**Background**

A consumer brand that sells coding kits to schools and families wants a small hexagonal drawing robot. It will have the robot made under contract. Children write a program on a tablet, and the robot draws it on a table or on the classroom whiteboard. Teachers need it to survive a class and be ready again the next morning.

**Goals**

- Drive, draw and erase its own lines in any direction, on a level table and on an upright magnetic whiteboard with a steel sheet of 0.3 mm or more.
- Move at 80 mm/s or faster.
- Close a drawn 200 mm square within 2 mm.
- Read colours at 25 points or more, over a width of at least 75 mm.
- Notice a bump at the front left or front right, a table edge ahead, and a touch in four zones on top.
- Answer with coloured light and simple tones, and start and stop from one obvious button.
- Run for 3 hours on a charge, from a USB Type-C cable.
- Hold light accessories on top without tools. The eraser's wiping surface comes off by hand for washing.

**Constraints**

- At most 165 mm long, 150 mm wide, 50 mm high and 550 g.
- Takes a fine-tip dry-erase marker of 20 g: 12 mm barrel, 8 mm neck, shoulder 22 mm behind the tip.
- Withstands 100 N from a child leaning on top, 30 N at a side when it is pulled off a board, 30 N as a marker is pushed in, and 20 N on the charging port.
- Survives a fall of 0.75 m from a desk.
- Toy safety to EN 71-1, including its rules on small parts and on any magnets.
- 50,000 a year, at a factory cost of no more than 45 US dollars.

The designer's answer:

## What the upright whiteboard asks

At 550 g the robot weighs 5.4 N. With a tyre friction of 0.7, the tyres need 5.4 / 0.7 = 7.7 N against the board. The weight acts about 20 mm off the board and tips the robot onto its two lower skids, 33.5 mm from the axle, which take 5.4 × 20 / 33.5 = 3.2 N. So it needs about 11 N of pull just to climb, and more with a tool pressing it away.

Each of two wheels of 36 mm carries half the weight: 2.7 N × 18 mm = 0.049 N m.

## Four choices that fix the layout

| Question | Taken | Alternative | Why it loses |
|---|---|---|---|
| Hold on the board | Two magnets in the belly | Fan suction | 11 N over 0.015 m² is 730 Pa. Through a 0.4 mm gap round a 0.4 m rim that leaks about 2.5 W of air power, over 5 W at a fan of 45%; a 9.6 Wh cell gives 3.2 W for 3 h |
| Marker | Midway between the wheels | 30 mm behind the axle | A turn on the spot would draw an arc of 30 mm radius |
| Tools | One motor, two cams | A motor for each tool | Adds the cost of a second gear motor, angle sensor and leads, though both tools are never down together |
| Wheel drive | Small motor, moulded gears | Bought N20 gear motor | The size that serves the lift runs at 0.04 N m and up to 40 rpm, or 0.17 W; climbing at 80 mm/s takes 0.22 W a wheel, at any ratio |

The wheels stand 102 mm apart. Colour bar and drive motors lie ahead of the axle, eraser and cell behind it. The wheels set the height: their arches end at 39.1 mm, the light cross begins at 39.6 mm, and the top is at 45 mm.

## Magnets on the axle line

Two neodymium blocks, 15 × 15 × 6 mm, sit at 20 mm either side of the marker, between its guide and the gear cases. On the axle line their pull loads the tyres, not the skids. A 1 mm skin covers them, 3 mm above the board, and a steel plate backs each one. I expect 15 N together on a 0.35 mm sheet and 36 N on thick steel, still to be tested. Both have the north pole down, which keeps their field from running through the drive motors to the encoders.

## Wheel drives

A 030 motor gives 3 mN m at stall and 14,000 rpm free. Four stages of 12 to 44 teeth give 181 to 1. At 72% efficiency, 0.10 N m at the wheel asks 0.77 mN m of the motor. After the bridge's voltage drop I expect 90 mm/s at that load. Climbing needs half the torque, and there the speed is governed at 107 mm/s.

The last three stages share two shafts 14 mm apart, the axle and a lay pin, which keeps each case short; it is 15 mm deep without its bearing bosses. The wheels' teeth widen from 1.5 to 3.9 mm as torque rises. Nylon always meshes with acetal.

The steel axle runs in two sintered bushes. The outer one reaches into the hub and ends 3 mm short of the tyre's middle. On thick steel, 18 N at 5 mm from the bush's middle gives 35 MPa in the 2.97 mm axle.

A six-pole magnet on the motor's rear shaft gives 12 counts a turn, or 0.05 mm of travel each. The last gear pair's backlash is 0.16 mm at the tread.

## Lifting one tool at a time

An N20 gear motor rocks two cams through ±100°. Within ±10° both tools are up; one way lowers the marker, the other the eraser. Springs press the tools, so an uneven board does not change the line much. The marker's two springs give 2 × 0.055 N/mm × 9.4 mm = 1.0 N, and the eraser's about 1.8 N. Lifting the eraser takes at most 2.3 N × 4.5 mm = 0.010 N m before friction; the motor gives 0.04 N m running.

The marker is parked 3.8 mm above the board and has 5.8 mm of stroke. Its holder slides at rim and nose with about 0.15 mm of play each way. A silicone gripper takes the neck and a silicone collar centres the barrel.

The washable eraser pad holds no magnet. Its two steel studs meet magnets that are shut into the carrier, behind 2.7 mm holes that a 4 mm magnet cannot pass.

## Sensing and light

- **Colour:** 32 cells at 2.8 mm pitch, walled off from their lamps by a black baffle.
- **Edge:** an infrared sensor 16.5 mm ahead of the front skids, which leaves 0.15 s at 107 mm/s, square to the edge. More than 18° askew a front skid gets there first: sensors nearer the corners must be added, or the robot shown to stay on its wheels.
- **Bumps:** each bumper is anchored behind and flexes in front, where a finger presses a switch.
- **Touch:** four plates under the cover, reached by sprung pins.
- **Light:** no board can lie over the wheel arches, so each bar of the cross is a light guide, fed at its inner end.

## Materials and processes at 50,000 a year

This volume pays for moulds and dies.

| Pieces | Material | Process and what it asks |
|---|---|---|
| Base, deck, gear cases, drive clamps, button, baffle, eraser backing | ABS | Injection moulded; drafted walls, ribs mostly thinner than the skin |
| Top cover, bumpers | PC-ABS | Injection moulded; tougher where blows land |
| Light cross, eyes, light pipes, cliff window | PC | Injection moulded |
| Gears | PA6, acetal | Injection moulded |
| Rocker | PA6 | Injection moulded, parted between its cams |
| Marker holder and its rings, eraser carrier, hubs | Acetal | Injection moulded; slides dry |
| Gripper, collar; tyres | Silicone; natural rubber | Moulded; tyres strip off the core |
| Axles; pad studs | Stainless 304; 430 | Cold headed; 430 is magnetic |
| Electrodes, magnet plates | Steel DC01, hard-rolled (C590) for the electrodes | Stamped; tinned or zinc plated |
| Tool springs | Spring steel | Coiled |
| Eraser felt, cell pad, label | Felt, foam, PET | Die cut |
| Boards | FR4 | Etched and reflowed |

Bought parts are motors, an 18650 cell of 2,600 mAh with protection, magnets, bushes, lay pins, switches, an angle sensor, a sounder, contact pins, connectors and screws.

## Leads, assembly and service

All leads end on the main board, and none passes a turning joint. Only the two drives, wired alike, share a kind of plug.

Everything inside the case goes into the base from above: colour parts, magnets, lift, tools, drives, cell and bumpers, then deck and main board. The top cover carries no wires. Four screws from below release it, and the cell's plug is then in reach.

In a fall on the nose the 50 g cell at an assumed 150 g pushes forward with 74 N. Four stops on the deck take it: 18 N on each, if shared evenly, gives about 16 MPa in ABS that yields near 40 MPa.

## Check against the brief

- **Climb, draw, erase:** to be tested. Erasing nose down would need about 15 N, and I expect 13 N on a 0.3 mm sheet. There it would need a tyre friction of about 0.9. So the robot's program must never wipe a board nose down, but upward driving forward and downward in reverse, nose up: the eraser's push then relieves the lower skids instead of loading them, and the need falls by 2 × 1.8 × 30 / 33.5 = 3.2 N to about 12 N. Sideways it wipes with its nose level. There the wheels, not the skids, take the tipping, which spares 5.4 × 20 / 33.5 = 3.2 N and again leaves about 12 N. Both are close to the 13 N, so they must be tried on such a sheet, and the magnets enlarged if a tyre slips. The rest is to be tested too.
- **80 mm/s:** to be tested. I expect 90 mm/s at 0.10 N m and 3.7 V, and less on a low cell.
- **Square within 2 mm:** to be tested.
- **Colour:** number and width met, with 32 points over 86.8 mm for 25 over 75 mm; how well they tell colours apart is to be tested.
- **Bump, edge and touch:** to be tested.
- **Light, tones, button:** to be tested. Evenness of the bars is unproven, and green and blue dim below about 3.5 V unless the LEDs get a boosted supply. The sounder has no opening of its own and is heard past the eraser. The button has no stop of its own, so the switch takes the full push; a stop that lands on the main board must be added.
- **3 hours:** 2.6 Ah / 0.8 A = 3.2 h; to be tested. A cell aged by a tenth gives 2.9 h, so it needs more capacity or the robot a lower draw. USB Type-C is met, and 1 A refills the cell in about 3 h, well before morning.
- **Accessories, washable pad:** ten magnets under the cover, and a pad that pulls off; holding force to be tested.
- **Size and mass:** size met, 149 × 134 × 45 mm within 165 × 150 × 50 mm. I expect 500 g of the 550 g allowed, to be weighed.
- **Marker:** met for the given sizes: gripper and collar, 7.5 and 11.5 mm wide, stretch over the 8 mm neck and 12 mm barrel, and the shoulder seats 22 mm behind the tip. Whether the gripper holds against the springs' 1 N is to be tested. One with a nose 3.8 mm longer, pushed home, touches the board even when parked.
- **100 N on top:** to be tested. Touch plates of soft DC01 might take a set from about 80 N, so they are stamped from hard-rolled strip, DC01 C590. It yields at about 500 MPa, soft DC01 at 280 MPa at most: 80 × 500 / 280 gives about 140 N. Strip only 100 / 80 = 1.25 times as strong would leave nothing for the guess in the 80 N. The hard strip wears the die sooner.
- **30 N on a marker:** to be tested. I expect 37 MPa in the holder's arm, above acetal's lasting limit but below yield, for a moment.
- **30 N at a side, 20 N on the port, the fall, EN 71-1:** to be tested.
- **50,000 a year:** moulds and dies suit it, but it isn't shown. Over 250 working days it is 200 a day, for which cycle times, cavities and assembly stations must be worked out.
- **45 dollars:** not costed; pieces, bought parts and assembly must be priced before moulds are ordered. The single lift motor, the moulded gear trains and a cover without wires serve it.

design.py (build123d, millimetres) builds the pieces and their assembly, and ends with product, the parts list, where each made piece names the folder of its shop programs. Its other words: bodies: what moves as one, the first standing still; joins: how the copies of a body hold; joints: a tree, each at 0 in the pose drawn; stops: copies that meet at the end of a range; couples: gears, screws, belts and cables; followers: pushed along until they touch; rolls: how it runs on the floor; springs: their two ends; cables: drawn only; order: each copy with the way it comes from, and how far; show: about six seconds of the product at work; along: threaded on before the wire is fixed; limbs: a latch, tab or flap that bends as part of its piece; yearly: how many are made in a year; spec: the ratings, loads, sizes and flows of such a product; drives: what moves each axis; tools: tool points with their payload. Part 1 of 3:

FILE: design.py
"""Root rt1, a hexagonal drawing robot. The marker axis is z, the nose points to -y, the robot's left is +x."""

import math
from functools import cache

from build123d import *


SIDES = (1, -1)  # left, right
DRAFT = 0.6
WALL = 2.2
RIB = 1.6

# Plan: a hexagon of corner centres. Each wall is placed by its radius about them.
CORE = 39.8
CORE_TIP = CORE * math.tan(math.radians(30))
REAR_SHOULDER, BODY_SHOULDER, BUMPER_SHOULDER = 23.3, 22.5, 23.8

# Heights
BELLY, SEAM, HEIGHT = 2, 32.2, 45
FLOOR = BELLY + 2.5
CEILING = HEIGHT - 2
LEDGE = 41  # bezel, eyes and button bear against the top here
FLANGE = LEDGE - 1.4
DECK_Z = 31.5

# Base and top cover
BELLY_R, SEAM_R, BELLY_EDGE = 22, 22.4, 1.5
SEAM_GAP, LIP_H, LIP_T = 0.2, 1.5, 1.05
FLAT_R, BRIM_R, BRIM_Z, BRIM_EDGE = 12, 22.25, 42.1, 1.3
SKID_AT, SKID_D, SKID_Z = (51, 33.5), 7, 0.4
CASE_SCREWS = [(s * x, y) for x, y in ((36.5, -44), (41, 42)) for s in SIDES]
SCREW_WELL_D, SCREW_SEAT, BOSS_JOINT = 6, 15, 29
MARKER_HOLE = 18
WHEEL_HOLE = (15, 34)
COLOUR_Y, COLOUR_WINDOW, COLOUR_CORNER = -31, (91, 8), 2
CLIFF_Y, CLIFF_WINDOW, CLIFF_CORNER = -50, (11, 6), 1.3
LABEL_Y, LABEL, LABEL_CORNER, LABEL_T, LABEL_RECESS = 49, (38.5, 16), 2, 0.15, 0.25
POST_D, PILOT = 4, 1.7  # for 2 mm thread-forming screws
CLEAR = 2.2

# Bumpers
BAND_LOW, BAND_HIGH, BAND_RIM_R, BAND_BELLY_R, BAND_T = 2.4, 42.4, 23.8, 27.8, 2.2
BAND_MID = (BAND_LOW + BAND_HIGH) / 2
BAND_THICK = 2.3  # at half height
NOSE_GAP, TAIL_GAP, TIP_CORNER, TIP_EDGE = 5, 0.6, 2.5, 0.6
GRIP, GRIP_DEPTH, GRIP_FLARE, GRIP_BLEND = (68, 25), 1.5, 1.8, 2
TAB_Z, TAB_T, TAB_W, TAB_PEG = 29.9, 2.4, 6.4, 3
TAB_ROOTS = (65.5, 46.5, 46.5)
SIDE_TAB, REAR_TAB, FINGER_PEG = (55.3, 30.5), (24.4, 52.2), (20.5, -52.5)
FINGER_FACE, FINGER_Y, FINGER_SLOT = (15.5, -51.3), (-56.3, -49.3), 1.05
FLEX_AT, FLEX = (65, -21), 1.2  # the band bends about here, by so many degrees

# Light cross
CROSS_Z, ARM_W, CROSS_BLEND, CROSS_EDGE = 43.4, 7.2, 15.5, 1.8
SIDE_ARM, REAR_ARM = 57.8, 64.8
WELL_D, WELL_WALL = 20, 1.4
BAR_W, BAR_PROUD, BAR_START, BAR_ENDS = 4.7, 0.4, 15, {"side": 53.5, "front": 44.5, "rear": 50}
KEEL_W, KEEL_START, KEEL_GAP = 2.6, 16, 0.2  # a bar's light guide, and its gap over the main board
BUTTON_Y, BUTTON, COLLAR = -55, (14, 7.6), (18.4, 10.6)
BUTTON_PEG, BUTTON_T, BUTTON_PLAY, BUTTON_TILT = (9.5, -40), 1.1, 0.4, 3.1
USB_Y, USB_COLLAR, USB_COLLAR_Z = 58.2, (12.8, 6.4), 44.8
USB_MOUTH, USB_SHELL, USB_H = (8.34, 2.56), 0.3, 9.25  # USB Type-C receptacle, flush with its collar so that a plug goes home
USB_PLAY, USB_LEAD_IN = 0.35, 0.8  # takes up the play of board, cover and bezel
EYE_AT, EYE_W, EYE_CORNER, EYE_Z, EYE_EDGE, EYE_WALL = (24.5, -45.6), 14.8, 5.8, 44.4, 2.2, 1.3
PUPIL_AT, PUPIL_D, SOCKET_EDGE = (24.5, -49), 3.6, 0.85
EYE_EARS = [(30.3, -34.4), (14, -49.6)]
BEZEL_EARS = [(s * x, y) for x, y in ((53, 7.3), (7.3, 56), (7.3, -28)) for s in SIDES]
PEG_D, EAR_D, STAKE_D, STAKE_H = 2, 5.2, 3.4, 0.7
STUD_MAGNETS = [(s * x, y) for x, y in ((15.5, 16.5), (15.5, -16.5), (46.5, 16.5), (46.5, -16.5), (15.5, 52)) for s in SIDES]
STUD_D, STUD_H, STUD_Z = 5, 3, 42.5
ELECTRODE_T = 0.3
FRONT_ELECTRODE = [(10.5, -30, 2), (33, -30, 5), (41, -22, 5), (41, -11, 2), (20.5, -11, 2), (20.5, -21.5, 4), (10.5, -21.5, 2)]
REAR_ELECTRODE = [(10.5, 21.5, 2), (20.5, 21.5, 4), (20.5, 12, 2), (41, 12, 2), (41, 29, 8), (14, 44.5, 3), (10.5, 44.5, 1)]

# Wheels and drives. A drive's own z runs outboard from the robot's middle, its x forward from the axle.
TRACK, WHEEL_D, TYRE_W = 102, 36, 14
AXLE_Z = WHEEL_D / 2
RIM_D, RIM_RIB, HUB_D, HUB_WEB = 30, (32, 3), 6.4, (-1.8, 0)
RIB_KEYS, KEY_ARC = 8, 30  # the hub's rib is broken into keys that drive the tyre
MODULE, PINION_TEETH, GEAR_TEETH, SHIFT, BACKLASH = 0.5, 12, 44, 0.35, 0.1
STAGE = GEAR_TEETH / PINION_TEETH
LAY_X = MODULE * (PINION_TEETH + GEAR_TEETH) / 2
MOTOR_X = 2 * LAY_X
CASE_BACK, CASE_RIM, CASE_WALL, CASE_R = 28, 41.5, 1.5, 13.3
CASE_FLOOR, LID_FACE = CASE_BACK + CASE_WALL, CASE_RIM + CASE_WALL
CASE_NOSE, CASE_NOSE_W = 37.3, 15.8
LID_SCREW, LID_PEG, LID_EAR, LID_EAR_Z = (33.5, 5.5), (33.5, -5.5), (-16.9, 0), 39.5
LID_EAR_SEAT, LID_EAR_END = LID_EAR_Z + 1.3, LID_EAR_Z - 7.3
AXLE_D, AXLE_ENDS, AXLE_EDGE, AXLE_HEX, HEX_FROM = 2.97, (25, 57.5), 0.35, 2.5, TRACK / 2
BUSH, BUSH_Z = (3, 6, 4), (25.5, 44)  # ISO 2795 sintered bush
LAY_PIN, LAY_PIN_Z = (2, 15.8), 27  # DIN 5402-3 needle roller
LAY_PLAY, LAY_CAP = 0.2, 0.5  # its end play, and the floor of its seat in the lid
GEAR_PLAY = 0.15
# Where a double gear's hub begins, its wheel begins and ends, and its pinion ends
FIRST_GEAR, IDLER_GEAR, THIRD_GEAR = (29.6, 29.8, 31.3, 34), (29.6, 31.9, 33.7, 36.9), (34.1, 34.3, 36.5, 41.4)
OUTPUT_GEAR, MOTOR_PINION = (37, 37.2, 41.1, 43.9), (29.7, 32.7)
MOTOR_FACE, MOTOR_CAN, MOTOR_BOSS, MOTOR_SCREWS = 26.6, (15.5, 12, 18.6), 5, 11.4  # motor size 030
MOTOR_SHAFT, MOTOR_SHAFT_ENDS, MOTOR_TAGS = 1.5, (2.9, 33.1), 12
MOTOR_BACK = MOTOR_FACE - MOTOR_CAN[2]
ENCODER_DISC, ENCODER_BOARD, ENCODER_WIRES = (9, 2), (16, 16, 1), 8.5
WHEEL_WELL, ARCH_R, ARCH_T, CLAMP_T, CLAMP_FOOT = 19, 19.4, 1.7, 2, 6.4  # well and arch clear the stretched tyre
CLAMP_SCREW, TIE_SCREW, TIE_Z = (51.5, 23.5), (22.8, 10.5), 27  # beside the wheel, and on the cross walls
SADDLES, SADDLE_T = (28.7, 38.5), 2

# Climbing magnets: the two pull 15 to 22 N on a whiteboard's sheet of 0.35 to 0.5 and 36 N on thick steel
# Both are bonded north pole down, so that their field does not run through the drive motors' cans and the encoders
MAGNET, MAGNET_X, MAGNET_SKIN, MAGNET_PLAY, MAGNET_PULL = (15, 15, 6), 20, 1, 0.15, 18
MAGNET_Z = BELLY + MAGNET_SKIN
KEEPER, KEEPER_CORNER = (*MAGNET[:2], 2.28), 2
CROSS_WALL, FRONT_BEAM = 2, -24

# Lift: one motor rocks two cams, which hold the tools up against their springs. Both tools are up within the dwell
LIFT_Y, LIFT_Z, LIFT_FACE, SWING, DWELL = 18, 17, -3.6, 100, 10
ROCKER_HUB, MARKER_RISE, ERASER_RISE, CAM_WALL = 6, 6, 4.5, 1.4
CAM_FACES, JOURNAL, JOURNAL_D = (-1.7, 5.5, 10.5), (10.9, 13.1), 5.6  # along x: the eraser's cam, then the marker's, then the outer bearing
MARKER_STROKE, ERASER_STROKE, LASH = 5.8, 4.3, 0.5
SLIDE_TOP = DECK_Z - LASH
N20, N20_GEARS, N20_CAN, N20_SHAFT, N20_FLAT, N20_SHAFT_L = (12, 10), 9, 15, 3, 2.5, 10
BED_RIBS = (LIFT_FACE - N20_GEARS - 0.85, -24)
SENSOR, SENSOR_X, SENSOR_BORE, SENSOR_FLAT = (12, 11, 2.1), 15.7, 4, 3.5
ANGLE_BOARD, ANGLE_TOP, ANGLE_WIRES = (17, 15.6, 1.2), 9.2, 7.3
# Tool springs, two to a tool: place, seat, wire, coils and free length
SPRING_D, CUP_D, CUP_BORE, PIP = 5, 7.8, 5.4, (3.4, 4.5)
MARKER_CUP, MARKER_SEAT, MARKER_WIRE, MARKER_COILS, MARKER_FREE = (16.3, 0), 20.2, 0.3, 14, 24.5
ERASER_CUP, ERASER_SEAT, ERASER_WIRE, ERASER_COILS, ERASER_FREE = (44, 30), 10.4, 0.4, 24, 31.5

# Marker holder, for a fine-tip dry-erase marker with a barrel of 12, a neck of 8, and 22 from tip to shoulder
PEN_D, PEN_NOSE, PEN_LIFT = 12, 22, 3.8
HOLDER_D, HOLDER_BORE, NOSE_D, NOSE_BORE, NOSE_HOLE = 19.9, 17.6, 17.8, 14.6, 11.5
HOLDER_LOW, GUIDE_STEP, GUIDE_D, GUIDE_BORE, NECK_T = 6.8, 11, 23.3, 20.25, 2.2
GRIPPER_Z, GRIPPER_H, THROAT, SLOTS_D, SLOT_W = 15, 5, 7.5, 11, 1.2
FUNNEL_Z, COLLAR_Z, COLLAR_H = GRIPPER_Z + GRIPPER_H, PEN_LIFT + PEN_NOSE + 0.5, 3
CAP_Z, CAP_BORE = COLLAR_Z + COLLAR_H, 14
FOLLOWER_ARM, ARM_CORE, ARM_RIB = [(2, 9.2), (6.8, 11.3), (6.8, 20.5), (9.8, 20.5), (9.8, 9), (8.3, 4.5)], (7.2, 8.6), 11.3

# Eraser
ERASER_Y, ERASER, ERASER_CORNER, ERASER_PLAY = ERASER_CUP[1], (91, 14), 4.5, 0.35
ERASER_HOLES, ERASER_HOLE_D, ERASER_MARKS, ERASER_MARK_D = 39, 5.5, 28, 6
NOTCH_X, NOTCH = -26.5, (2.4, 1.3)
FELT_T, BACKING_T, CARRIER_T = 2, 3, 2.2
ERASER_PRESS = 1.9  # the stroke goes so far beyond the board; 1 is left when the robot rocks on its front skids
FELT_Z = ERASER_STROKE - ERASER_PRESS
CARRIER_Z = FELT_Z + FELT_T + BACKING_T
SPINE_Y, SPINE_Z, HOOK_W, HOOK_H, HOOK_ROOT = (27.5, 29.3), 18, 3.2, 3.5, 26.4
RAIL_X, RAIL_T, FORK, FORK_END = 49, 2.45, 5.7, 51
PAD_MAGNET, PAD_MAGNET_AT, PAD_SKIN, PAD_BOSS, PAD_LIP = (4, 3), (20, 33.3), 0.8, 6.2, (2.4, 0.6)
STRIKER_D, STRIKER_HEAD, STRIKER_SEAT = 2.3, (4.8, 1.1), 1.3

# Colour bar
CELLS, CELL_PITCH, CELL_HOLE, CELL_Y = 32, 2.8, (1.5, 2.8), -32.5
LAMP_Y, LAMP_SLOT = -29.1, (88, 2)
DIVIDER_Z = 5.4  # the wall between lamps and cells ends here, so that both take in the same 4 of the board
COLOUR_Z, COLOUR_T, COLOUR_SCREWS = 8.6, 1.2, [(s * 12, -41) for s in SIDES]
COLOUR_WIRES, COLOUR_WAYS = (-9, -16.1), 5

# Deck, cell, sounder and main board
DECK_T, BOARD_Z, BOARD_T = 2, 34, 1.6
BOARD_TOP = BOARD_Z + BOARD_T
DECK_SCREWS = [(s * x, y) for x, y in ((23.5, -42), (13.5, 54.5)) for s in SIDES]
NOSE_POST = (0, -60)  # carries the board under the button
BATTERY_D, BATTERY_L, BATTERY_Y, BATTERY_Z = 18.4, 69, 39, 21.3  # 18650 with its protection board
CELL_STOPS = (24, 29)
FOAM, FOAM_CORNER = (50, 8, 1.5), 1
PIEZO_Y, PIEZO_D, PIEZO_Z = 51.5, 20, 5.7
COLOUR_RISER, SOUNDER_RISER = (-13.5, COLOUR_WIRES[1]), (-9, 49.6)
DRIVE_RISER, SIDE_RISER = 47.5, 39.3  # these leads pass outside deck and main board
WINDOWS = [(*COLOUR_RISER, 6, 10), (*SOUNDER_RISER, 5, 5.4)]
TOUCH_PINS = [(s * x, y) for x, y in ((33, -20), (25, 25)) for s in SIDES]
TACT_H, SNAP_SWITCH, SNAP_HOLE = 4.3, (13.3, 6.5, 5.3), 1.2
SNAP_STROKE, SNAP_SET = 2.1, 0.2  # it switches at 0.8; a bumper holds it in by 0.2 at rest and by 1.4 at its stop
# JST plug series: pitch, socket's width beyond its pins, its wall, height, and front face from the middle of its pads
SERIES = {"GH": (1.25, 4.5, 1, 4.25, 2.45), "SH": (1, 3, 0.5, 2.9, 2.6), "XH": (2.5, 5.9, 1, 6, 5.3)}
SOCKET_BACK, PLUG_OUT, WIRE_HOLE = 1.6, 2.4, 0.6
WIRE_PITCH = SERIES["GH"][0]
USB_PEG = 3.75
USB_LEGS = [(x, USB_Y + y) for x in (-2.15, 2.15) for y in (-2.4, 2.4)]
# Series, ways, place, and the way along x that the mouth faces. Only sockets with the same pin-out take the same plug
SOCKETS = {
    "left drive": ("GH", 6, (35, -MOTOR_X), 1),
    "right drive": ("GH", 6, (-35, -MOTOR_X), -1),
    "colour": ("GH", COLOUR_WAYS, (-24, COLOUR_RISER[1]), 1),
    "angle": ("GH", 3, (27, LIFT_Y), 1),
    "lift": ("GH", 2, (-27, 35), -1),
    "sounder": ("SH", 2, (-24.3, SOUNDER_RISER[1]), 1),
    "cell": ("XH", 3, (25.5, 35), 1),
}

BOTTOM = (Align.CENTER, Align.CENTER, Align.MIN)
TOP = (Align.CENTER, Align.CENTER, Align.MAX)
CUT = Mode.SUBTRACT


def both_sides(*points):
    return [(s * x, y) for x, y in points for s in SIDES]


def fore_and_aft(*points):
    return [(x, s * y) for x, y in points for s in SIDES]


def symmetric(half):
    """A closed outline from the corners of its left half."""
    return [*half, *((-x, *rest) for x, *rest in reversed(half))]


def lean(height):
    """How far a drafted wall leans over a height."""
    return abs(height) * math.tan(math.radians(DRAFT))


def oblong(x0, x1, y0, y1, corner=0):
    with BuildSketch() as sketch:
        with Locations(((x0 + x1) / 2, (y0 + y1) / 2)):
            if corner:
                RectangleRounded(abs(x1 - x0), abs(y1 - y0), corner)
            else:
                Rectangle(abs(x1 - x0), abs(y1 - y0))
    return sketch.sketch


def pad(at, size, corner=0, grow=0):
    (x, y), (w, h) = at, (size[0] / 2 + grow, size[1] / 2 + grow)
    return oblong(x - w, x + w, y - h, y + h, corner and corner + grow)


def stadium(at, size, turn=0, grow=0):
    with BuildSketch() as sketch:
        with Locations(at):
            SlotOverall(size[0] + 2 * grow, size[1] + 2 * grow, rotation=turn)
    return sketch.sketch


def rounded_polygon(corners, radius=0):
    """Corners are (x, y) or (x, y, radius)."""
    points = [c[:2] for c in corners]
    if sum(a[0] * b[1] - b[0] * a[1] for a, b in zip(points, points[1:] + points[:1])) < 0:
        points.reverse()
    with BuildSketch() as sketch:
        Polygon(*points, align=None)
        for x, y, *own in corners:
            if r := own[0] if own else radius:
                fillet(sketch.vertices().sort_by_distance((x, y, 0))[0], r)
    return sketch.sketch


def prism(outlines, z0, z1, mode=Mode.ADD):
    """Extrudes outlines straight from z0 to z1."""
    faces = [f.moved(Pos(0, 0, z0)) for o in (outlines if isinstance(outlines, list) else [outlines]) for f in o.faces()]
    extrude(faces, amount=abs(z1 - z0), dir=(0, 0, z1 - z0), mode=mode)


def drafted(outlines, root, tip, mode=Mode.ADD):
    """Extrudes outlines from the height root to the height tip, narrowing by the draft."""
    solids = []
    for outline in outlines if isinstance(outlines, list) else [outlines]:
        for face in outline.faces():
            solid = Solid.extrude(face.moved(Pos(0, 0, root)), (0, 0, tip - root))
            walls = [f for f in solid.faces() if abs(f.normal_at().Z) < 0.5]
            solids.append(solid.draft(walls, Plane((0, 0, root), z_dir=(0, 0, tip - root)), DRAFT))
    add(solids, mode=mode)


def posts(points, d, root, tip, mode=Mode.ADD):
    """Drafted round posts, or cored holes, d across at the tip."""
    radii = (d / 2 + lean(tip - root), d / 2)
    with Locations(*[(x, y, min(root, tip)) for x, y in points]):
        Cone(*(radii if tip > root else radii[::-1]), abs(tip - root), align=BOTTOM, mode=mode)


def rounds(points, d, z0, z1, mode=Mode.ADD):
    with Locations(*[(x, y, min(z0, z1)) for x, y in points]):
        Cylinder(d / 2, abs(z1 - z0), align=BOTTOM, mode=mode)


def lead_in(points, d, z, way, size=0.3):
    """Chamfers the mouth, at height z, of holes that run in the given way along z."""
    radii = (d / 2 + size, d / 2 - size)
    with Locations(*[(x, y, z) for x, y in points]):
        Cone(*radii[::way], 2 * size, align=BOTTOM if way > 0 else TOP, mode=CUT)


def pilot_holes(points, d, mouth, floor):
    """Cored holes for thread-forming screws, d across at the chamfered mouth."""
    posts(points, d - 2 * lean(mouth - floor), mouth, floor, CUT)
    lead_in(points, d, mouth, 1 if floor > mouth else -1)


def section(points, arcs=(), corners=()):
    """A closed section (radius, height) in the XZ plane. The points numbered in arcs lie midway on arcs; corners are (number, radius)."""
    with BuildSketch() as sketch:
        with BuildLine():
            for k, point in enumerate(points):
                after = (k + 1) % len(points)
                if after in arcs:
                    ThreePointArc(point, points[after], points[(k + 2) % len(points)])
                elif k not in arcs:
                    Line(point, points[after])
        make_face()
        for k, r in corners:
            fillet(sketch.vertices().sort_by_distance((*points[k], 0))[0], r)
    return sketch.face().moved(Plane.XZ.location)


def core_corners(shoulder):
    return [(CORE, -shoulder), (CORE, REAR_SHOULDER), (0, REAR_SHOULDER + CORE_TIP),
            (-CORE, REAR_SHOULDER), (-CORE, -shoulder), (0, -shoulder - CORE_TIP)]


def plan(r, shoulder=BODY_SHOULDER):
    with BuildSketch() as sketch:
        Polygon(*core_corners(shoulder), align=None)
        offset(amount=r)
    return sketch.sketch


def hexagon(profile, shoulder=BODY_SHOULDER):
    """Carries a section along the six flats and round the six corners. One that reaches radius 0 gives a full body."""
    corners, box, solids = core_corners(shoulder), profile.bounding_box(), []
    for k, corner in enumerate(corners):
        face = profile.moved(Pos(*corner) * Rot(0, 0, 60 * k))
        solids.append(Solid.extrude(face, Vector(corners[(k + 1) % 6]) - Vector(corner)))
        solids.append(Solid.revolve(face, -60, Axis((*corner, 0), (0, 0, 1))))
    if box.min.X < 1e-3:
        heights = [v.Z for v in profile.vertices() if v.X < 1e-3]
        middle = Face(Wire.make_polygon([(x, y, min(heights)) for x, y in corners]))
        solids.append(Solid.extrude(middle, (0, 0, max(heights) - min(heights))))
    return solids[0].fuse(*solids[1:], glue=True).clean()


def row(count, pitch):
    """Evenly spaced places about 0."""
    return [(k - (count - 1) / 2) * pitch for k in range(count)]


def mirrored(part):
    return part.mirror(Plane.YZ)


# ---------------------------------------------------------------- top cover, cross, eyes and button

def cross_outline(grow=0.0, collar=True):
    """The light cross with the button's collar at its front end."""
    width, front = ARM_W + 2 * grow, BUTTON_Y if collar else -BAR_ENDS["front"]
    with BuildSketch() as sketch:
        SlotOverall(2 * (SIDE_ARM + grow), width)
        with Locations((0, (REAR_ARM + grow + front) / 2)):
            SlotOverall(REAR_ARM + grow - front, width, rotation=90)
        fillet([v for v in sketch.vertices() if max(abs(v.X), abs(v.Y)) < width], CROSS_BLEND - grow)
        if collar:
            add(stadium((0, BUTTON_Y), COLLAR, 90, grow))
            fillet([v for v in sketch.vertices() if abs(abs(v.X) - width / 2) < 1e-3 and BUTTON_Y < v.Y < -40], 3 - grow)
    return sketch.sketch


def eye_outline(side=1, grow=0.0):
    """A rounded rhomb whose sides run with the robot's flank and with its front flat."""
    half, slope = EYE_W / 2 + grow, math.tan(math.radians(30))
    rise = half / math.cos(math.radians(30))
    corners = [(side * (EYE_AT[0] + i * half), EYE_AT[1] + i * half * slope + j * rise) for i, j in ((1, -1), (1, 1), (-1, 1), (-1, -1))]
    return rounded_polygon(corners, EYE_CORNER + grow)


def top_openings(grow):
    return [cross_outline(grow), *(eye_outline(s, grow) for s in SIDES)]


def wall_tie(point, width=RIB + 0.2):
    """A rib from a boss straight into the nearest wall."""
    spot = Vector(point)
    out = spot - Wire.make_polygon(core_corners(BODY_SHOULDER)).closest_points(spot)[0]
    turn = math.degrees(math.atan2(out.Y, out.X))
    return oblong(0, SEAM_R - WALL / 2 - 0.3 - out.length, -width / 2, width / 2).moved(Location(point, turn))


def staked_pegs():
    """Places of the top's pegs, each with the underside of what it holds."""
    return [*((p, FLANGE) for p in BEZEL_EARS), *((p, LEDGE - BUTTON_T) for p in both_sides(BUTTON_PEG))]


@cache
def make_top_cover(staked=True):
    foot, inner, pegs = SEAM + SEAM_GAP, SEAM_R - WALL, staked_pegs()
    rebate = inner + LIP_T + 0.1
    outside = section([(0, foot), (SEAM_R, foot), (BRIM_R, BRIM_Z), (FLAT_R, HEIGHT), (0, HEIGHT)], corners=[(2, BRIM_EDGE), (3, 8)])
    inside = section([(0, SEAM), (rebate, SEAM), (rebate - 0.04, SEAM + LIP_H), (inner, SEAM + LIP_H), (inner - 0.1, LEDGE),
                      (FLAT_R + 6.5, LEDGE), (FLAT_R - 0.3, CEILING), (0, CEILING)])
    with BuildPart() as room:
        add(hexagon(inside))
        prism(top_openings(RIB), LEDGE, HEIGHT, CUT)  # a lip round each opening
    with BuildPart() as top:
        add(hexagon(outside))
        cross, *eyes = top_openings(0.25)
        for openings, edge in ((cross, CROSS_EDGE), (eyes, SOCKET_EDGE)):
            drafted(openings, HEIGHT + 1, SEAM, CUT)
            fillet([e for e in top.edges(Select.NEW) if e.bounding_box().min.Z > LEDGE], edge)
        add(room.part, mode=CUT)
        # Bosses for the case screws
        posts(CASE_SCREWS, 5.2, BRIM_Z + 0.2, BOSS_JOINT)
        drafted([wall_tie(p, 4.2) for p in CASE_SCREWS], LEDGE + 0.8, SEAM + LIP_H + 0.1)
        pilot_holes(CASE_SCREWS, 2.15, BOSS_JOINT, LEDGE + 0.3)
        # Pockets for the accessory magnets
        posts(STUD_MAGNETS, STUD_D + 2.4, CEILING + 0.1, STUD_Z - STUD_H + 0.6)
        rounds(STUD_MAGNETS, STUD_D + 0.1, STUD_Z - STUD_H, STUD_Z, CUT)
        # Pegs locate the eyes, and are heat-staked over bezel and button
        posts([p for p, _ in pegs] + both_sides(*EYE_EARS), PEG_D + 1.6, CEILING + 0.05, LEDGE)
        posts(both_sides(*EYE_EARS), PEG_D, LEDGE, FLANGE)
        for z in {z for _, z in pegs}:
            places = [p for p, under in pegs if under == z]
            posts(places, PEG_D, LEDGE, z)
            if staked:
                rounds(places, STAKE_D, z - STAKE_H, z)
            else:
                tail = STAKE_H * (STAKE_D / PEG_D) ** 2
                posts(places, PEG_D - 2 * lean(tail), z, z - tail)
    return top.part


def bar_outline(kind, grow=0.0):
    """A light bar, lying along +x."""
    return stadium(((BAR_START + BAR_ENDS[kind]) / 2, 0), (BAR_ENDS[kind] - BAR_START, BAR_W), grow=grow)


def keel_outline(kind, grow=0.0):
    """The light guide under a bar."""
    return oblong(KEEL_START - grow, BAR_ENDS[kind] - BAR_W / 2 + grow, -KEEL_W / 2 - grow, KEEL_W / 2 + grow)


BAR_PLACES = [("side", 0), ("side", 180), ("rear", 90), ("front", -90)]


def make_bezel():
    bars = lambda outline, grow: [outline(kind, grow).moved(Rot(0, 0, turn)) for kind, turn in BAR_PLACES]
    with BuildSketch() as flange:
        add(cross_outline(RIB, collar=False))
        with Locations(*BEZEL_EARS):
            Circle(EAR_D / 2)
        add(plan(SEAM_R - WALL - 0.4), mode=Mode.INTERSECT)
    with BuildPart() as bezel:
        prism(cross_outline(), LEDGE, CROSS_Z)
        fillet(bezel.edges().group_by(Axis.Z)[-1], 0.5)
        prism(flange.sketch, FLANGE, LEDGE)
        rounds(BEZEL_EARS, PEG_D + 0.2, FLANGE, LEDGE, CUT)
        # Collar of the charging port
        prism(stadium((0, USB_Y), USB_COLLAR, 90, -0.05), CROSS_Z - 1, USB_COLLAR_Z)
        fillet(bezel.edges().group_by(Axis.Z)[-1], 0.9)
        drafted(stadium((0, USB_Y), USB_MOUTH, 90, USB_SHELL + USB_PLAY + lean(HEIGHT - FLANGE)), FLANGE, HEIGHT, CUT)
        chamfer(bezel.edges(Select.NEW).group_by(Axis.Z)[0], USB_LEAD_IN)
        # Marker well
        posts([(0, 0)], WELL_D + 2 * WELL_WALL - 0.2, FLANGE, DECK_Z + DECK_T + 0.2)
        posts([(0, 0)], WELL_D - 0.2, CROSS_Z, DECK_Z, CUT)
        lead_in([(0, 0)], WELL_D, CROSS_Z, -1, 0.4)
        prism(bars(bar_outline, 0.1), LEDGE, CROSS_Z, CUT)
        prism(bars(keel_outline, 0.2), FLANGE, LEDGE, CUT)
        prism(stadium((0, BUTTON_Y), BUTTON, 90, 0.25), FLANGE, CROSS_Z, CUT)
    return bezel.part


def make_light_bar(kind):
    """Lies on a ledge of the bezel. An LED shines into the inner end of its keel, whose frosted slope turns the light up along the whole bar."""
    foot, keel_plan = BOARD_TOP + KEEL_GAP, keel_outline(kind)
    with BuildPart() as keel:  # rises clear of the wheel arch
        drafted(keel_plan, LEDGE, foot)
        wedge = section([(KEEL_START, foot), (keel_plan.bounding_box().max.X, LEDGE), (KEEL_START, LEDGE)])
        extrude(wedge, amount=KEEL_W, both=True, mode=Mode.INTERSECT)
    with BuildPart() as bar:
        drafted(bar_outline(kind), LEDGE, CROSS_Z + BAR_PROUD)
        fillet(bar.edges().group_by(Axis.Z)[-1], BAR_PROUD)
        add(keel.part)
    return bar.part


def make_side_light_bar():
    return make_light_bar("side")


def make_front_light_bar():
    return make_light_bar("front")


def make_rear_light_bar():
    return make_light_bar("rear")


@cache
def make_left_eye():
    with BuildPart() as room:
        drafted(eye_outline(grow=-EYE_WALL), FLANGE, EYE_Z - EYE_WALL)
        fillet(room.edges().group_by(Axis.Z)[-1], EYE_EDGE - EYE_WALL)
    with BuildSketch() as ears:
        for ear in EYE_EARS:
            SlotCenterPoint(((ear[0] + EYE_AT[0]) / 2, (ear[1] + EYE_AT[1]) / 2), ear, EAR_D)
    with BuildPart() as eye:
        drafted(eye_outline(), FLANGE, EYE_Z)
        fillet(eye.edges().group_by(Axis.Z)[-1], EYE_EDGE)
        prism(ears.sketch, FLANGE, LEDGE)
        add(room.part, mode=CUT)
        rounds(EYE_EARS, PEG_D + 0.2, FLANGE, LEDGE, CUT)
        rounds([PUPIL_AT], PUPIL_D + 0.1, LEDGE, EYE_Z, CUT)
    return eye.part


def make_right_eye():
    return mirrored(make_left_eye())


def make_light_pipe():
    """Carries an eye LED's light up to the pupil."""
    with BuildPart() as pipe:
        rounds([(0, 0)], PUPIL_D, EYE_Z - EYE_WALL, EYE_Z)
        posts([(0, 0)], PUPIL_D + 0.6, EYE_Z - EYE_WALL, BOARD_TOP + 2.1)
    return pipe.part


def make_button():
    """The nose button hangs on two springy arms."""
    under, (peg_x, peg_y) = LEDGE - BUTTON_T, BUTTON_PEG
    with BuildSketch() as arms:
        add(stadium((0, BUTTON_Y), BUTTON, 90, 0.9))
        add(oblong(-peg_x, peg_x, BUTTON_Y - 1, BUTTON_Y + 1))
        for s in SIDES:
            SlotCenterPoint((s * peg_x, (BUTTON_Y + peg_y) / 2), (s * peg_x, peg_y), 2)
        with Locations(*both_sides(BUTTON_PEG)):
            Circle(EAR_D / 2)
            Circle(PEG_D / 2 + 0.1, mode=CUT)
    with BuildPart() as button:
        drafted(stadium((0, BUTTON_Y), BUTTON, 90), under, HEIGHT)
        chamfer(button.edges().group_by(Axis.Z)[-1], 1.3)
        fillet(button.edges().group_by(Axis.Z)[-1] + button.edges().group_by(Axis.Z)[-3], 1)
        prism(arms.sketch, under, LEDGE)
        drafted(stadium((0, BUTTON_Y), BUTTON, 90, -1.3), under, HEIGHT - 1.7, CUT)
        posts([(0, BUTTON_Y)], 2.2, HEIGHT - 1.5, BOARD_TOP + TACT_H + BUTTON_PLAY)  # presses the switch
    return button.part


def make_electrode(corners):
    with BuildPart() as electrode:
        prism(rounded_polygon(corners), 0, ELECTRODE_T)
    return electrode.part


def make_front_electrode():
    return make_electrode(FRONT_ELECTRODE)


def make_rear_electrode():
    return make_electrode(REAR_ELECTRODE)


# ---------------------------------------------------------------- bumpers

def band_section(outer=0.0, inner=0.0):
    """The bulged band with its round rims; outer and inner move its faces outward."""
    half, low, high = BAND_T / 2, BAND_LOW + BAND_T / 2, BAND_HIGH - BAND_T / 2
    slope = 2 * math.atan((BAND_BELLY_R - BAND_RIM_R - half) / (high - BAND_MID))
    dr, dz = half * math.cos(slope), half * math.sin(slope)
    return section([(BAND_RIM_R + dr + outer, low - dz), (BAND_BELLY_R + outer, BAND_MID), (BAND_RIM_R + dr + outer, high + dz),
                    (BAND_RIM_R + (outer + inner) / 2, BAND_HIGH), (BAND_RIM_R - dr + inner, high - dz),
                    (BAND_BELLY_R - BAND_THICK + inner, BAND_MID), (BAND_RIM_R - dr + inner, low + dz),
                    (BAND_RIM_R + (outer + inner) / 2, BAND_LOW)], arcs=(1, 3, 5, 7))


def grip_cone(grow=0.0):
    """The flared rim of a grip hollow, opening along +x."""
    level = CORE + BAND_BELLY_R - 1.3
    with BuildPart() as cone:
        with BuildSketch(Plane.YZ.offset(level + 3)):
            with Locations((0, BAND_MID)):
                SlotOverall(*(size + 2 * (grow + 3 * GRIP_FLARE) for size in GRIP))
        with BuildSketch(Plane.YZ.offset(level - 5)):
            with Locations((0, BAND_MID)):
                SlotOverall(*(size + 2 * (grow - 5 * GRIP_FLARE) for size in GRIP))
        loft(ruled=True)
    return cone.part


def bumper_tabs():
    """Two anchor tabs, and the finger that presses the switch, tapered inward from their roots."""
    (face_x, face_y), (y0, y1), far = FINGER_FACE, FINGER_Y, 2 * CORE
    outlines = [stadium(((x + far) / 2, y), (far - x + TAB_W, TAB_W)) for x, y in (SIDE_TAB, REAR_TAB)]
    outlines.append(rounded_polygon([(face_x + y1 - face_y, y1), (face_x - 2, face_y - 2), (face_x - 2, y0), (far, y0), (far, y1)]))
    with BuildPart() as tabs:
        for outline, root in zip(outlines, TAB_ROOTS):
            box = outline.bounding_box()
            extrude(pad((box.center().Y, TAB_Z + TAB_T / 2), (box.size.Y, TAB_T)).moved(Plane.YZ.offset(root).location), amount=-root, taper=DRAFT)
        prism(outlines, TAB_Z - 1, TAB_Z + TAB_T + 1, Mode.INTERSECT)
        add(band_middle(), mode=Mode.INTERSECT)
        prism(peg_holes(), TAB_Z, TAB_Z + TAB_T, CUT)
    return tabs.part


def peg_holes():
    """Holes of the anchor tabs, and the slot that limits the finger's travel."""
    with BuildSketch() as holes:
        with Locations(SIDE_TAB, REAR_TAB):
            Circle(TAB_PEG / 2 + 0.1)
        with Locations(Location(FINGER_PEG, -55) * Pos(FINGER_SLOT / 2, 0)):
            SlotCenterToCenter(FINGER_SLOT, TAB_PEG + 0.2)
    return holes.sketch


def band_middle():
    """All that lies inside the middle of the band's wall."""
    low, high = BAND_LOW + BAND_T / 2, BAND_HIGH - BAND_T / 2
    return hexagon(section([(0, -20), (BAND_RIM_R, -20), (BAND_RIM_R, low), (BAND_BELLY_R - GRIP_DEPTH - 0.5, BAND_MID),
                            (BAND_RIM_R, high), (BAND_RIM_R, 65), (0, 65)], arcs=(3,)), BUMPER_SHOULDER)


@cache
def make_left_bumper():
    with BuildPart() as hollow:
        add(grip_cone())
        add(hexagon(section([(0, BAND_LOW), (BAND_RIM_R + BAND_T / 2 - GRIP_DEPTH - 0.3, BAND_LOW), (BAND_BELLY_R - GRIP_DEPTH, BAND_MID),
                             (BAND_RIM_R + BAND_T / 2 - GRIP_DEPTH - 0.3, BAND_HIGH), (0, BAND_HIGH)], arcs=(2,)), BUMPER_SHOULDER), mode=CUT)
    with BuildPart() as backing:  # keeps the wall's thickness behind the hollow
        add(hexagon(band_section(-0.8, -1.2), BUMPER_SHOULDER))
        add(grip_cone(2.5), mode=Mode.INTERSECT)
    with BuildPart() as ends:
        with BuildSketch(Plane.XZ):
            add(oblong(NOSE_GAP / 2, 2 * CORE, BAND_LOW - 0.05, BAND_HIGH + 0.05, TIP_CORNER))
        extrude(amount=2 * CORE)
        prism(oblong(TAIL_GAP / 2, 2 * CORE, -20, 2 * CORE), 0, HEIGHT)
    with BuildPart() as bumper:
        add(hexagon(band_section(), BUMPER_SHOULDER))
        add(ends.part, mode=Mode.INTERSECT)
        fillet([e for e in bumper.edges() if e.bounding_box().max.X < NOSE_GAP / 2 + TIP_CORNER and e.center().Y < 0 and e.length > 10], TIP_EDGE)
        add(backing.part)
        add(hollow.part, mode=CUT)
        fillet([e for e in bumper.edges(Select.NEW) if e.geom_type != GeomType.CIRCLE and abs((e % 0.5).X) < 0.3], GRIP_BLEND)
        add(bumper_tabs())
    return bumper.part


def make_right_bumper():
    return mirrored(make_left_bumper())


# ---------------------------------------------------------------- base

def wall_notches():
    """Where the bumpers' tabs pass through the rim."""
    middle = SEAM_R - WALL / 2
    rear, front = (core_corners(BODY_SHOULDER)[k] for k in (1, 0))
    notches = [pad((CORE + middle - 1.2, SIDE_TAB[1]), (7, TAB_W + 0.6))]
    for (x, y), way, centre, width in ((rear, 1, REAR_TAB[1], TAB_W), (front, -1, sum(FINGER_Y) / 2 + 0.4, FINGER_Y[1] - FINGER_Y[0] + 1)):
        along = (way * (centre - y) - middle * math.cos(math.radians(30))) / math.sin(math.radians(30))
        notches.append(pad((middle, way * along), (4, 2 * width + 5)).moved(Pos(x, y) * Rot(0, 0, way * 60)))
    return notches + [mirrored(n) for n in notches]


def case_outline(grow=0.0):
    """A gear case seen along its axle."""
    with BuildSketch() as sketch:
        add(stadium((LAY_X / 2, 0), (LAY_X + 2 * CASE_R, 2 * CASE_R), grow=grow))
        add(oblong(LAY_X, CASE_NOSE + grow, -CASE_NOSE_W / 2 - grow, CASE_NOSE_W / 2 + grow, 2.5 + grow))
    return sketch.sketch


def drive_place(side):
    return Plane((0, 0, AXLE_Z), x_dir=(0, -1, 0), z_dir=(side, 0, 0)).location


def lift_seat(d, x0, x1):
    """Cuts a half-round seat along the lift's axis, which flares upward."""
    with BuildSketch() as seat:
        Circle(d / 2)
        Polygon(*symmetric([(d / 2, 0), (d / 2 + 0.7, d)]), align=None)
    extrude(seat.sketch.moved(Plane((x0, LIFT_Y, LIFT_Z), x_dir=(0, 1, 0), z_dir=(1, 0, 0)).location), amount=x1 - x0, mode=CUT)

@cache
def make_base():
    inner, foot = SEAM_R - WALL, FLOOR - 0.1
    shell = section([(0, BELLY), (BELLY_R, BELLY), (SEAM_R, SEAM), (inner + LIP_T, SEAM), (inner + LIP_T - 0.04, SEAM + LIP_H),
                     (inner + 0.02, SEAM + LIP_H), (BELLY_R - WALL, FLOOR), (0, FLOOR)], corners=[(1, BELLY_EDGE)])
    skids, ties = both_sides(*fore_and_aft(SKID_AT)), both_sides(*fore_and_aft(TIE_SCREW))
    sag = BELLY - SKID_Z
    dome = (SKID_D**2 / 4 + sag**2) / (2 * sag)
    wall_x, guide_top = CORE + inner + 0.8, DECK_Z - 0.1
    eraser_front, eraser_rear = (ERASER_Y + s * (ERASER[1] / 2 + ERASER_PLAY) for s in (-1, 1))
    tab_pegs = both_sides(SIDE_TAB, REAR_TAB, FINGER_PEG)
    motor_front, motor_bed, bed_end = LIFT_Y - N20[1] / 2, LIFT_Z - N20[0] / 2, eraser_front - 0.2
    bay, bay_x = MAGNET[1] / 2 + MAGNET_PLAY, CASE_BACK - 0.15

    with BuildPart() as case:
        drafted(case_outline(), CASE_RIM, CASE_BACK - 1)
    with BuildPart() as saddles:  # for the gear cases
        drafted([oblong(s * x - SADDLE_T / 2, s * x + SADDLE_T / 2, FRONT_BEAM, bed_end) for x in SADDLES for s in SIDES], foot, AXLE_Z - 6)
        add([drive_place(s) * case.part for s in SIDES], mode=CUT)
    with BuildPart() as cradle:  # for the cell
        drafted([pad((s * 18, BATTERY_Y + 4.8), (RIB, 12.6)) for s in SIDES], foot, BATTERY_Z - 2)
        with Locations((0, BATTERY_Y, BATTERY_Z)):
            Cylinder(BATTERY_D / 2, BATTERY_L, rotation=(0, 90, 0), mode=CUT)
        drafted([pad((s * (BATTERY_L / 2 + 1.2), BATTERY_Y + 2.5), (2, 6)) for s in SIDES], foot, BATTERY_Z - 2)
    with BuildPart() as bed:  # for the lift motor, and the rocker's outer bearing
        drafted([oblong(x - RIB / 2, x + RIB / 2, motor_front - 1, bed_end) for x in BED_RIBS], foot, motor_bed + 1.6)
        drafted(oblong(*JOURNAL, bay + 0.3, bed_end), foot, LIFT_Z + 2)
        lift_seat(N20[0], -CASE_BACK, LIFT_FACE)
        lift_seat(JOURNAL_D + 0.2, 0, SENSOR_X)
        drafted(oblong(LIFT_FACE - 1.6, LIFT_FACE + 1, motor_front - 1, bed_end), foot, motor_bed)
        drafted(oblong(LIFT_FACE - 0.05, CAM_FACES[0] - 0.3, motor_front - 1.5, bed_end - 0.1), foot, motor_bed + 2.3)
    with BuildPart() as guide:  # for the marker holder: open toward the cams, and slotted for its spring cups
        posts([(0, 0)], GUIDE_D, foot, guide_top)
        drafted(oblong(CAM_FACES[0] - 1.1, GUIDE_D, 3.5, GUIDE_D), DECK_Z, GUIDE_STEP + 0.4, CUT)
        drafted(pad((0, 0), (2 * GUIDE_D, NECK_T + 0.5)), DECK_Z, MARKER_SEAT - MARKER_STROKE - 2, CUT)
    with BuildPart() as bays:  # cross walls lead the magnets' pull to the drive clamps
        drafted([oblong(s * JOURNAL[0], s * (bay_x - 0.1), -TIE_SCREW[1], bay + 1.5) for s in SIDES], foot, MAGNET_Z + MAGNET[2] - 0.2)
        drafted([oblong(s * (MAGNET_X - bay), s * (bay_x + 1), -bay, bay) for s in SIDES], MAGNET_Z + MAGNET[2], BELLY, CUT)
        drafted(pad((0, -TIE_SCREW[1]), (2 * bay_x, CROSS_WALL)), foot, TIE_Z - 0.3)
        drafted([oblong(JOURNAL[0] + 0.1, bay_x, bay + 0.05, bay + 1.75), oblong(-bay_x, LIFT_FACE + 0.4, motor_front - CROSS_WALL, motor_front + 0.05)], foot, LIFT_Z + 5)
        posts(ties, POST_D, foot, TIE_Z)
    with BuildPart() as beams:  # from wall to wall along the colour window and the eraser's opening, as high as what lies over them lets them be
        front, rear = (FRONT_BEAM - CROSS_WALL / 2, FRONT_BEAM + CROSS_WALL / 2), (eraser_front - CROSS_WALL, eraser_front - 0.1)
        drafted([oblong(-wall_x, wall_x, *beam) for beam in (front, rear)], foot, AXLE_Z - 0.3)
        for x0, x1, beam, z in ((-LID_FACE - 0.3, LID_FACE + 0.3, front, COLOUR_Z - 0.7), (-LID_EAR_END - 3, LIFT_FACE, rear, motor_bed - 0.3),
                                (LIFT_FACE - 1, JOURNAL[0] + 1, rear, CARRIER_Z + 0.3), (JOURNAL[0], SENSOR_X + 3, rear, motor_bed - 0.8)):
            drafted(oblong(x0, x1, beam[0] - 1, beam[1] + 1), AXLE_Z, z, CUT)

    with BuildPart() as base:
        add(hexagon(shell))
        with Locations(*[(x, y, SKID_Z + dome) for x, y in skids]):
            Sphere(dome, arc_size1=-90, arc_size2=-25, align=None)
        with Locations(*[(x, y, FLOOR + 1) for x, y in skids]):
            Sphere(2.6, mode=CUT)  # cores each skid out
        # Screw wells, with bosses tied to the wall
        posts(CASE_SCREWS, SCREW_WELL_D + 3, foot, SCREW_SEAT + 2)
        posts(CASE_SCREWS, 5.6, SCREW_SEAT + 2, BOSS_JOINT)
        # Ribs tie bosses and tab pegs to the wall
        drafted([wall_tie(p) for p in CASE_SCREWS], foot, BOSS_JOINT - 1)
        drafted([wall_tie(p) for p in tab_pegs], foot, TAB_Z - 0.05)
        posts(tab_pegs, TAB_PEG - 0.05, foot, SEAM)
        drafted(wall_notches(), SEAM + 2, TAB_Z - 0.05, CUT)
        posts(CASE_SCREWS, SCREW_WELL_D - 0.25, BELLY, SCREW_SEAT, CUT)
        posts(CASE_SCREWS, 2.8, BOSS_JOINT, SCREW_SEAT, CUT)
        # Wheel wells, and posts for the drive clamps
        clamp_posts = both_sides(*fore_and_aft(CLAMP_SCREW))
        drafted([oblong(s * (LID_FACE - 0.05), s * wall_x, t * WHEEL_WELL, t * (WHEEL_WELL + WALL)) for s in SIDES for t in SIDES], foot, AXLE_Z)
        drafted([pad((x, y - math.copysign(2, y)), (RIB, 3)) for x, y in clamp_posts], foot, AXLE_Z)
        posts(clamp_posts, POST_D, foot, AXLE_Z)
        # Posts for deck, main board and colour board
        posts(DECK_SCREWS, POST_D, foot, DECK_Z)
        drafted([pad(p, (1.3, 7)) for p in DECK_SCREWS], foot, AXLE_Z)
        pilot_holes(DECK_SCREWS, PILOT, DECK_Z, DECK_Z - 8)
        posts([NOSE_POST], 2.8, foot, BOARD_Z)
        drafted(wall_tie(NOSE_POST), foot, SEAM - 1)
        posts(COLOUR_SCREWS, POST_D + 0.4, foot, COLOUR_Z)
        pilot_holes(COLOUR_SCREWS, PILOT, COLOUR_Z, BELLY + 1.2)
        # A rib behind the eraser's opening, rails for its carrier, and the sounder's ring
        drafted(oblong(-CASE_SCREWS[2][0], CASE_SCREWS[2][0], eraser_rear + 0.1, eraser_rear + RIB), foot, CARRIER_Z + 0.3)
        drafted([oblong(s * RAIL_X, s * SIDE_TAB[0], ERASER_Y - RAIL_T / 2, ERASER_Y + RAIL_T / 2) for s in SIDES], BELLY + 1, TAB_Z - 0.2)
        rounds([(0, PIEZO_Y)], PIEZO_D + 1, foot, PIEZO_Z)
        rounds([(0, PIEZO_Y)], PIEZO_D - 2, FLOOR, PIEZO_Z, CUT)
        drafted(oblong(-4, 4, ERASER_Y, PIEZO_Y), CARRIER_Z + 2, FLOOR, CUT)  # lets the sound out beside the eraser
        add([saddles.part, cradle.part, bed.part, guide.part, bays.part, beams.part])
        prism([pad((s * MAGNET_X, 0), MAGNET, 0, MAGNET_PLAY - 0.1) for s in SIDES], MAGNET_Z, FLOOR + 0.1, CUT)
        pilot_holes(clamp_posts, PILOT, AXLE_Z, AXLE_Z - 9)
        pilot_holes(ties, PILOT, TIE_Z, TIE_Z - 9)
        posts([(0, 0)], GUIDE_BORE - 2 * lean(guide_top - GUIDE_STEP), guide_top, GUIDE_STEP, CUT)
        lead_in([(0, 0)], GUIDE_BORE, guide_top, -1, 0.4)
        # Openings in the belly
        prism(pad((0, ERASER_Y), ERASER, ERASER_CORNER, ERASER_PLAY), BELLY, FLOOR, CUT)
        prism([*(pad((s * TRACK / 2, 0), WHEEL_HOLE, 0.5) for s in SIDES), pad((0, COLOUR_Y), COLOUR_WINDOW, COLOUR_CORNER),
               pad((0, CLIFF_Y), CLIFF_WINDOW, CLIFF_CORNER)], BELLY, FLOOR, CUT)
        posts([(0, 0)], MARKER_HOLE, GUIDE_STEP, BELLY, CUT)
        lead_in([(0, 0)], MARKER_HOLE + 2 * lean(GUIDE_STEP - BELLY), GUIDE_STEP, -1)
        prism(pad((0, LABEL_Y), LABEL, LABEL_CORNER, 0.3), BELLY, BELLY + LABEL_RECESS, CUT)
    return base.part


def make_label():
    with BuildPart() as label:
        prism(pad((0, 0), LABEL, LABEL_CORNER), 0, LABEL_T)
    return label.part


def make_keeper():
    """Backs a climbing magnet and turns its field toward the board."""
    with BuildPart() as keeper:
        prism(pad((0, 0), KEEPER, KEEPER_CORNER), 0, KEEPER[2])
    return keeper.part


def divider_outline():
    """The wall between the colour cells and the lamps."""
    half = (CELLS - 1) * CELL_PITCH / 2 + CELL_HOLE[0] / 2 + 0.15
    return oblong(-half, half, CELL_Y + CELL_HOLE[1] / 2 - 0.15, LAMP_Y - LAMP_SLOT[1] / 2 + 0.15)


def make_baffle():
    """Keeps the colour cells apart, and the lamps' direct light off them."""
    with BuildPart() as baffle:
        prism(pad((0, COLOUR_Y), COLOUR_WINDOW, COLOUR_CORNER, -0.1), BELLY + 0.3, FLOOR)
        drafted(pad((0, COLOUR_Y), COLOUR_WINDOW, COLOUR_CORNER, 0.9), FLOOR, COLOUR_Z)
        drafted([pad((x, CELL_Y), CELL_HOLE) for x in row(CELLS, CELL_PITCH)] + [pad((0, LAMP_Y), LAMP_SLOT, 0.6)], COLOUR_Z, BELLY, CUT)
        drafted(divider_outline(), BELLY, DIVIDER_Z, CUT)
    return baffle.part


def make_cliff_window():
    at = (0, CLIFF_Y)
    with BuildPart() as window:
        prism(pad(at, CLIFF_WINDOW, CLIFF_CORNER, -0.1), BELLY + 0.1, FLOOR)
        drafted(pad(at, CLIFF_WINDOW, CLIFF_CORNER, 1.1), FLOOR, COLOUR_Z)
        drafted(pad(at, CLIFF_WINDOW, CLIFF_CORNER, -0.2), COLOUR_Z, FLOOR + 1.2, CUT)
        prism(pad(at, (CLIFF_WINDOW[0] - 2.6, CLIFF_WINDOW[1] - 2.6), 0.5), BELLY + 1.3, FLOOR + 1.2, CUT)
    return window.part


# ---------------------------------------------------------------- drives

@cache
def gear_outline(teeth):
    """Involute teeth of 20 degrees. A pinion has a tooth on +x, a wheel a gap."""
    shift, phase = (SHIFT, 0) if teeth == PINION_TEETH else (-SHIFT, 0.5)
    pressure, pitch = math.radians(20), MODULE * teeth / 2
    base, tip, root = pitch * math.cos(pressure), pitch + MODULE * (1 + shift), pitch - MODULE * (1.25 - shift)
    involute = lambda a: math.tan(a) - a
    half = (MODULE * (math.pi / 2 + 2 * shift * math.tan(pressure)) - BACKLASH / 2) / (2 * pitch) + involute(pressure)
    step, edges = 2 * math.pi / teeth, []

    def point(k, r, flank):
        a = (k + phase) * step + flank * (half - involute(math.acos(min(base / r, 1))))
        return r * math.cos(a), r * math.sin(a)

    for k in range(teeth):
        edges += [Edge.make_line(point(k, root, -1), point(k, base, -1)),
                  Edge.make_three_point_arc(*(point(k, r, -1) for r in (base, (base + tip) / 2, tip))),
                  Edge.make_line(point(k, tip, -1), point(k, tip, 1)),
                  Edge.make_three_point_arc(*(point(k, r, 1) for r in (tip, (base + tip) / 2, base))),
                  Edge.make_line(point(k, base, 1), point(k, root, 1)),
                  Edge.make_line(point(k, root, 1), point(k + 1, root, -1))]
    return Face(Wire(edges))


def make_double_gear(levels, shaft):
    start, wheel, pinion, end = levels
    with BuildPart() as gear:
        prism(gear_outline(GEAR_TEETH), wheel, pinion)
        prism(gear_outline(PINION_TEETH), pinion, end)
        rounds([(0, 0)], 4.6, start, wheel)
        rounds([(0, 0)], shaft + GEAR_PLAY, start, end, CUT)
        lead_in([(0, 0)], shaft + GEAR_PLAY, start, 1, 0.2)
    return gear.part


def make_first_gear():
    return make_double_gear(FIRST_GEAR, LAY_PIN[0])


def make_idler_gear():
    """The second stage runs free on the axle."""
    return make_double_gear(IDLER_GEAR, AXLE_D)


def make_third_gear():
    return make_double_gear(THIRD_GEAR, LAY_PIN[0])


def make_output_gear():
    start, low, high, end = OUTPUT_GEAR
    with BuildPart() as gear:
        prism(gear_outline(GEAR_TEETH), low, high)
        rounds([(0, 0)], 17, low + 1.8, high, CUT)
        posts([(0, 0)], 5.8, low, end)
        rounds([(0, 0)], 4.9, start, low)
        rounds([(0, 0)], AXLE_D - 0.08, start, end, CUT)  # pressed on the axle's knurl
        lead_in([(0, 0)], AXLE_D - 0.08, start, 1)
    return gear.part


def make_motor_pinion():
    """Pressed on the knurled end of the motor's shaft."""
    with BuildPart() as pinion:
        prism(gear_outline(PINION_TEETH), *MOTOR_PINION)
        rounds([(0, 0)], MOTOR_SHAFT - 0.03, *MOTOR_PINION, CUT)
        lead_in([(0, 0)], MOTOR_SHAFT - 0.03, MOTOR_PINION[0], 1)
    return pinion.part


def motor_outline(grow=0.0):
    with BuildSketch() as sketch:
        Circle(MOTOR_CAN[0] / 2 + grow)
        Rectangle(2 * MOTOR_CAN[0], MOTOR_CAN[1] + 2 * grow, mode=Mode.INTERSECT)
    return sketch.sketch


def make_gear_housing():
    """Left and right are the same piece, turned over."""
    motor_screws = [(MOTOR_X + x, 0) for x in row(2, MOTOR_SCREWS)]
    corner = lambda at: oblong(at[0] - 2, CASE_NOSE - 0.7, math.copysign(abs(at[1]) - 2, at[1]), math.copysign(CASE_NOSE_W / 2 - 0.7, at[1]), 1.6)
    with BuildPart() as housing:
        drafted(case_outline(), CASE_RIM, CASE_BACK)
        drafted(stadium((LID_EAR[0] + 1.8, 0), (8, 4.4)), LID_EAR_Z, LID_EAR_END)
        drafted(case_outline(0.1 - CASE_WALL), CASE_RIM, CASE_FLOOR, CUT)
        drafted([corner(LID_SCREW), corner(LID_PEG)], CASE_FLOOR, CASE_RIM)
        pilot_holes([LID_SCREW], PILOT, CASE_RIM, CASE_RIM - 8)
        pilot_holes([LID_EAR], PILOT, LID_EAR_Z, LID_EAR_END + 1.3)
        pilot_holes([LID_PEG], PEG_D + 0.12, CASE_RIM, CASE_RIM - 8)
        # Motor seat
        prism(motor_outline(-0.2).moved(Pos(MOTOR_X, 0)), MOTOR_FACE, CASE_BACK)
        rounds([(MOTOR_X, 0)], MOTOR_BOSS + 0.1, MOTOR_FACE, CASE_FLOOR, CUT)
        lead_in([(MOTOR_X, 0)], MOTOR_BOSS + 0.1, MOTOR_FACE, 1)
        rounds(motor_screws, 1.8, MOTOR_FACE, CASE_BACK, CUT)
        rounds(motor_screws, 3.6, CASE_BACK, CASE_FLOOR, CUT)
        # Seats of the inner bush and the lay pin
        posts([(0, 0)], BUSH[1] + 3, CASE_BACK, BUSH_Z[0] - 1)
        rounds([(0, 0)], BUSH[1] - 0.08, BUSH_Z[0], CASE_FLOOR, CUT)
        rounds([(0, 0)], BUSH[0] + 1, BUSH_Z[0] - 1, BUSH_Z[0], CUT)
        lead_in([(0, 0)], BUSH[1] - 0.08, CASE_FLOOR, -1)
        posts([(LAY_X, 0)], LAY_PIN[0] + 2.6, CASE_BACK, LAY_PIN_Z - 1.1)
        rounds([(LAY_X, 0)], LAY_PIN[0] + 0.05, LAY_PIN_Z, CASE_FLOOR, CUT)
        lead_in([(LAY_X, 0)], LAY_PIN[0] + 0.05, CASE_FLOOR, -1)
    return housing.part


def make_gear_lid():
    """Its boss carries the outer bush inside the wheel."""
    bush_end, seat_end = BUSH_Z[1] + BUSH[2], LAY_PIN_Z + LAY_PIN[1] + LAY_PLAY
    with BuildPart() as lid:
        prism([case_outline(), stadium((LID_EAR[0] + 2.5, 0), (12, 7))], CASE_RIM, LID_FACE)
        rounds([LID_EAR], 6.9, LID_EAR_Z, CASE_RIM)
        rounds([LID_EAR], 4.3, LID_EAR_SEAT, LID_FACE, CUT)
        rounds([LID_EAR, LID_SCREW], CLEAR, LID_EAR_Z, LID_FACE, CUT)
        rounds([LID_PEG], PEG_D, CASE_RIM - 2.5, CASE_RIM)
        chamfer(lid.edges().group_by(Axis.Z)[0], 0.3)
        posts([(0, 0)], BUSH[1] + 3, LID_FACE, bush_end + 0.9)
        rounds([(0, 0)], BUSH[1] + 0.5, CASE_RIM, BUSH_Z[1], CUT)
        rounds([(0, 0)], BUSH[1] - 0.08, BUSH_Z[1], bush_end, CUT)
        lead_in([(0, 0)], BUSH[1] - 0.08, BUSH_Z[1], 1, 0.25)
        rounds([(0, 0)], BUSH[0] + 1, bush_end, bush_end + 0.9, CUT)
        rounds([(LAY_X, 0)], LAY_PIN[0] + 2.6, LID_FACE, seat_end + LAY_CAP)
        rounds([(LAY_X, 0)], LAY_PIN[0] + 0.05, CASE_RIM, seat_end, CUT)
        lead_in([(LAY_X, 0)], LAY_PIN[0] + 0.05, CASE_RIM, 1, 0.25)
    return lid.part


def hex_outline(across):
    with BuildSketch() as sketch:
        RegularPolygon(across / 2, 6, major_radius=False)
    return sketch.sketch


def make_axle():
    """Knurled for the output gear; its hexagon end drives the wheel."""
    with BuildPart() as axle:
        rounds([(0, 0)], AXLE_D, *AXLE_ENDS)
        chamfer(axle.edges().filter_by(GeomType.CIRCLE), AXLE_EDGE)
        with BuildSketch(Plane.XY.offset(HEX_FROM)):
            Circle(AXLE_D)
            add(hex_outline(AXLE_HEX), mode=CUT)
        extrude(amount=AXLE_ENDS[1] - HEX_FROM, mode=CUT)
    return axle.part


def rim_keys():
    rim, crest, half = RIM_D / 2, RIM_RIB[0] / 2, RIM_RIB[1] / 2
    rib = section([(rim - 0.5, -half), (crest - 0.05, -half), (crest, 0), (crest - 0.05, half), (rim - 0.5, half)])
    with BuildPart() as keys:
        for k in range(RIB_KEYS):
            revolve(rib.rotate(Axis.Z, 360 * k / RIB_KEYS - KEY_ARC / 2), Axis.Z, KEY_ARC)
    return keys.part
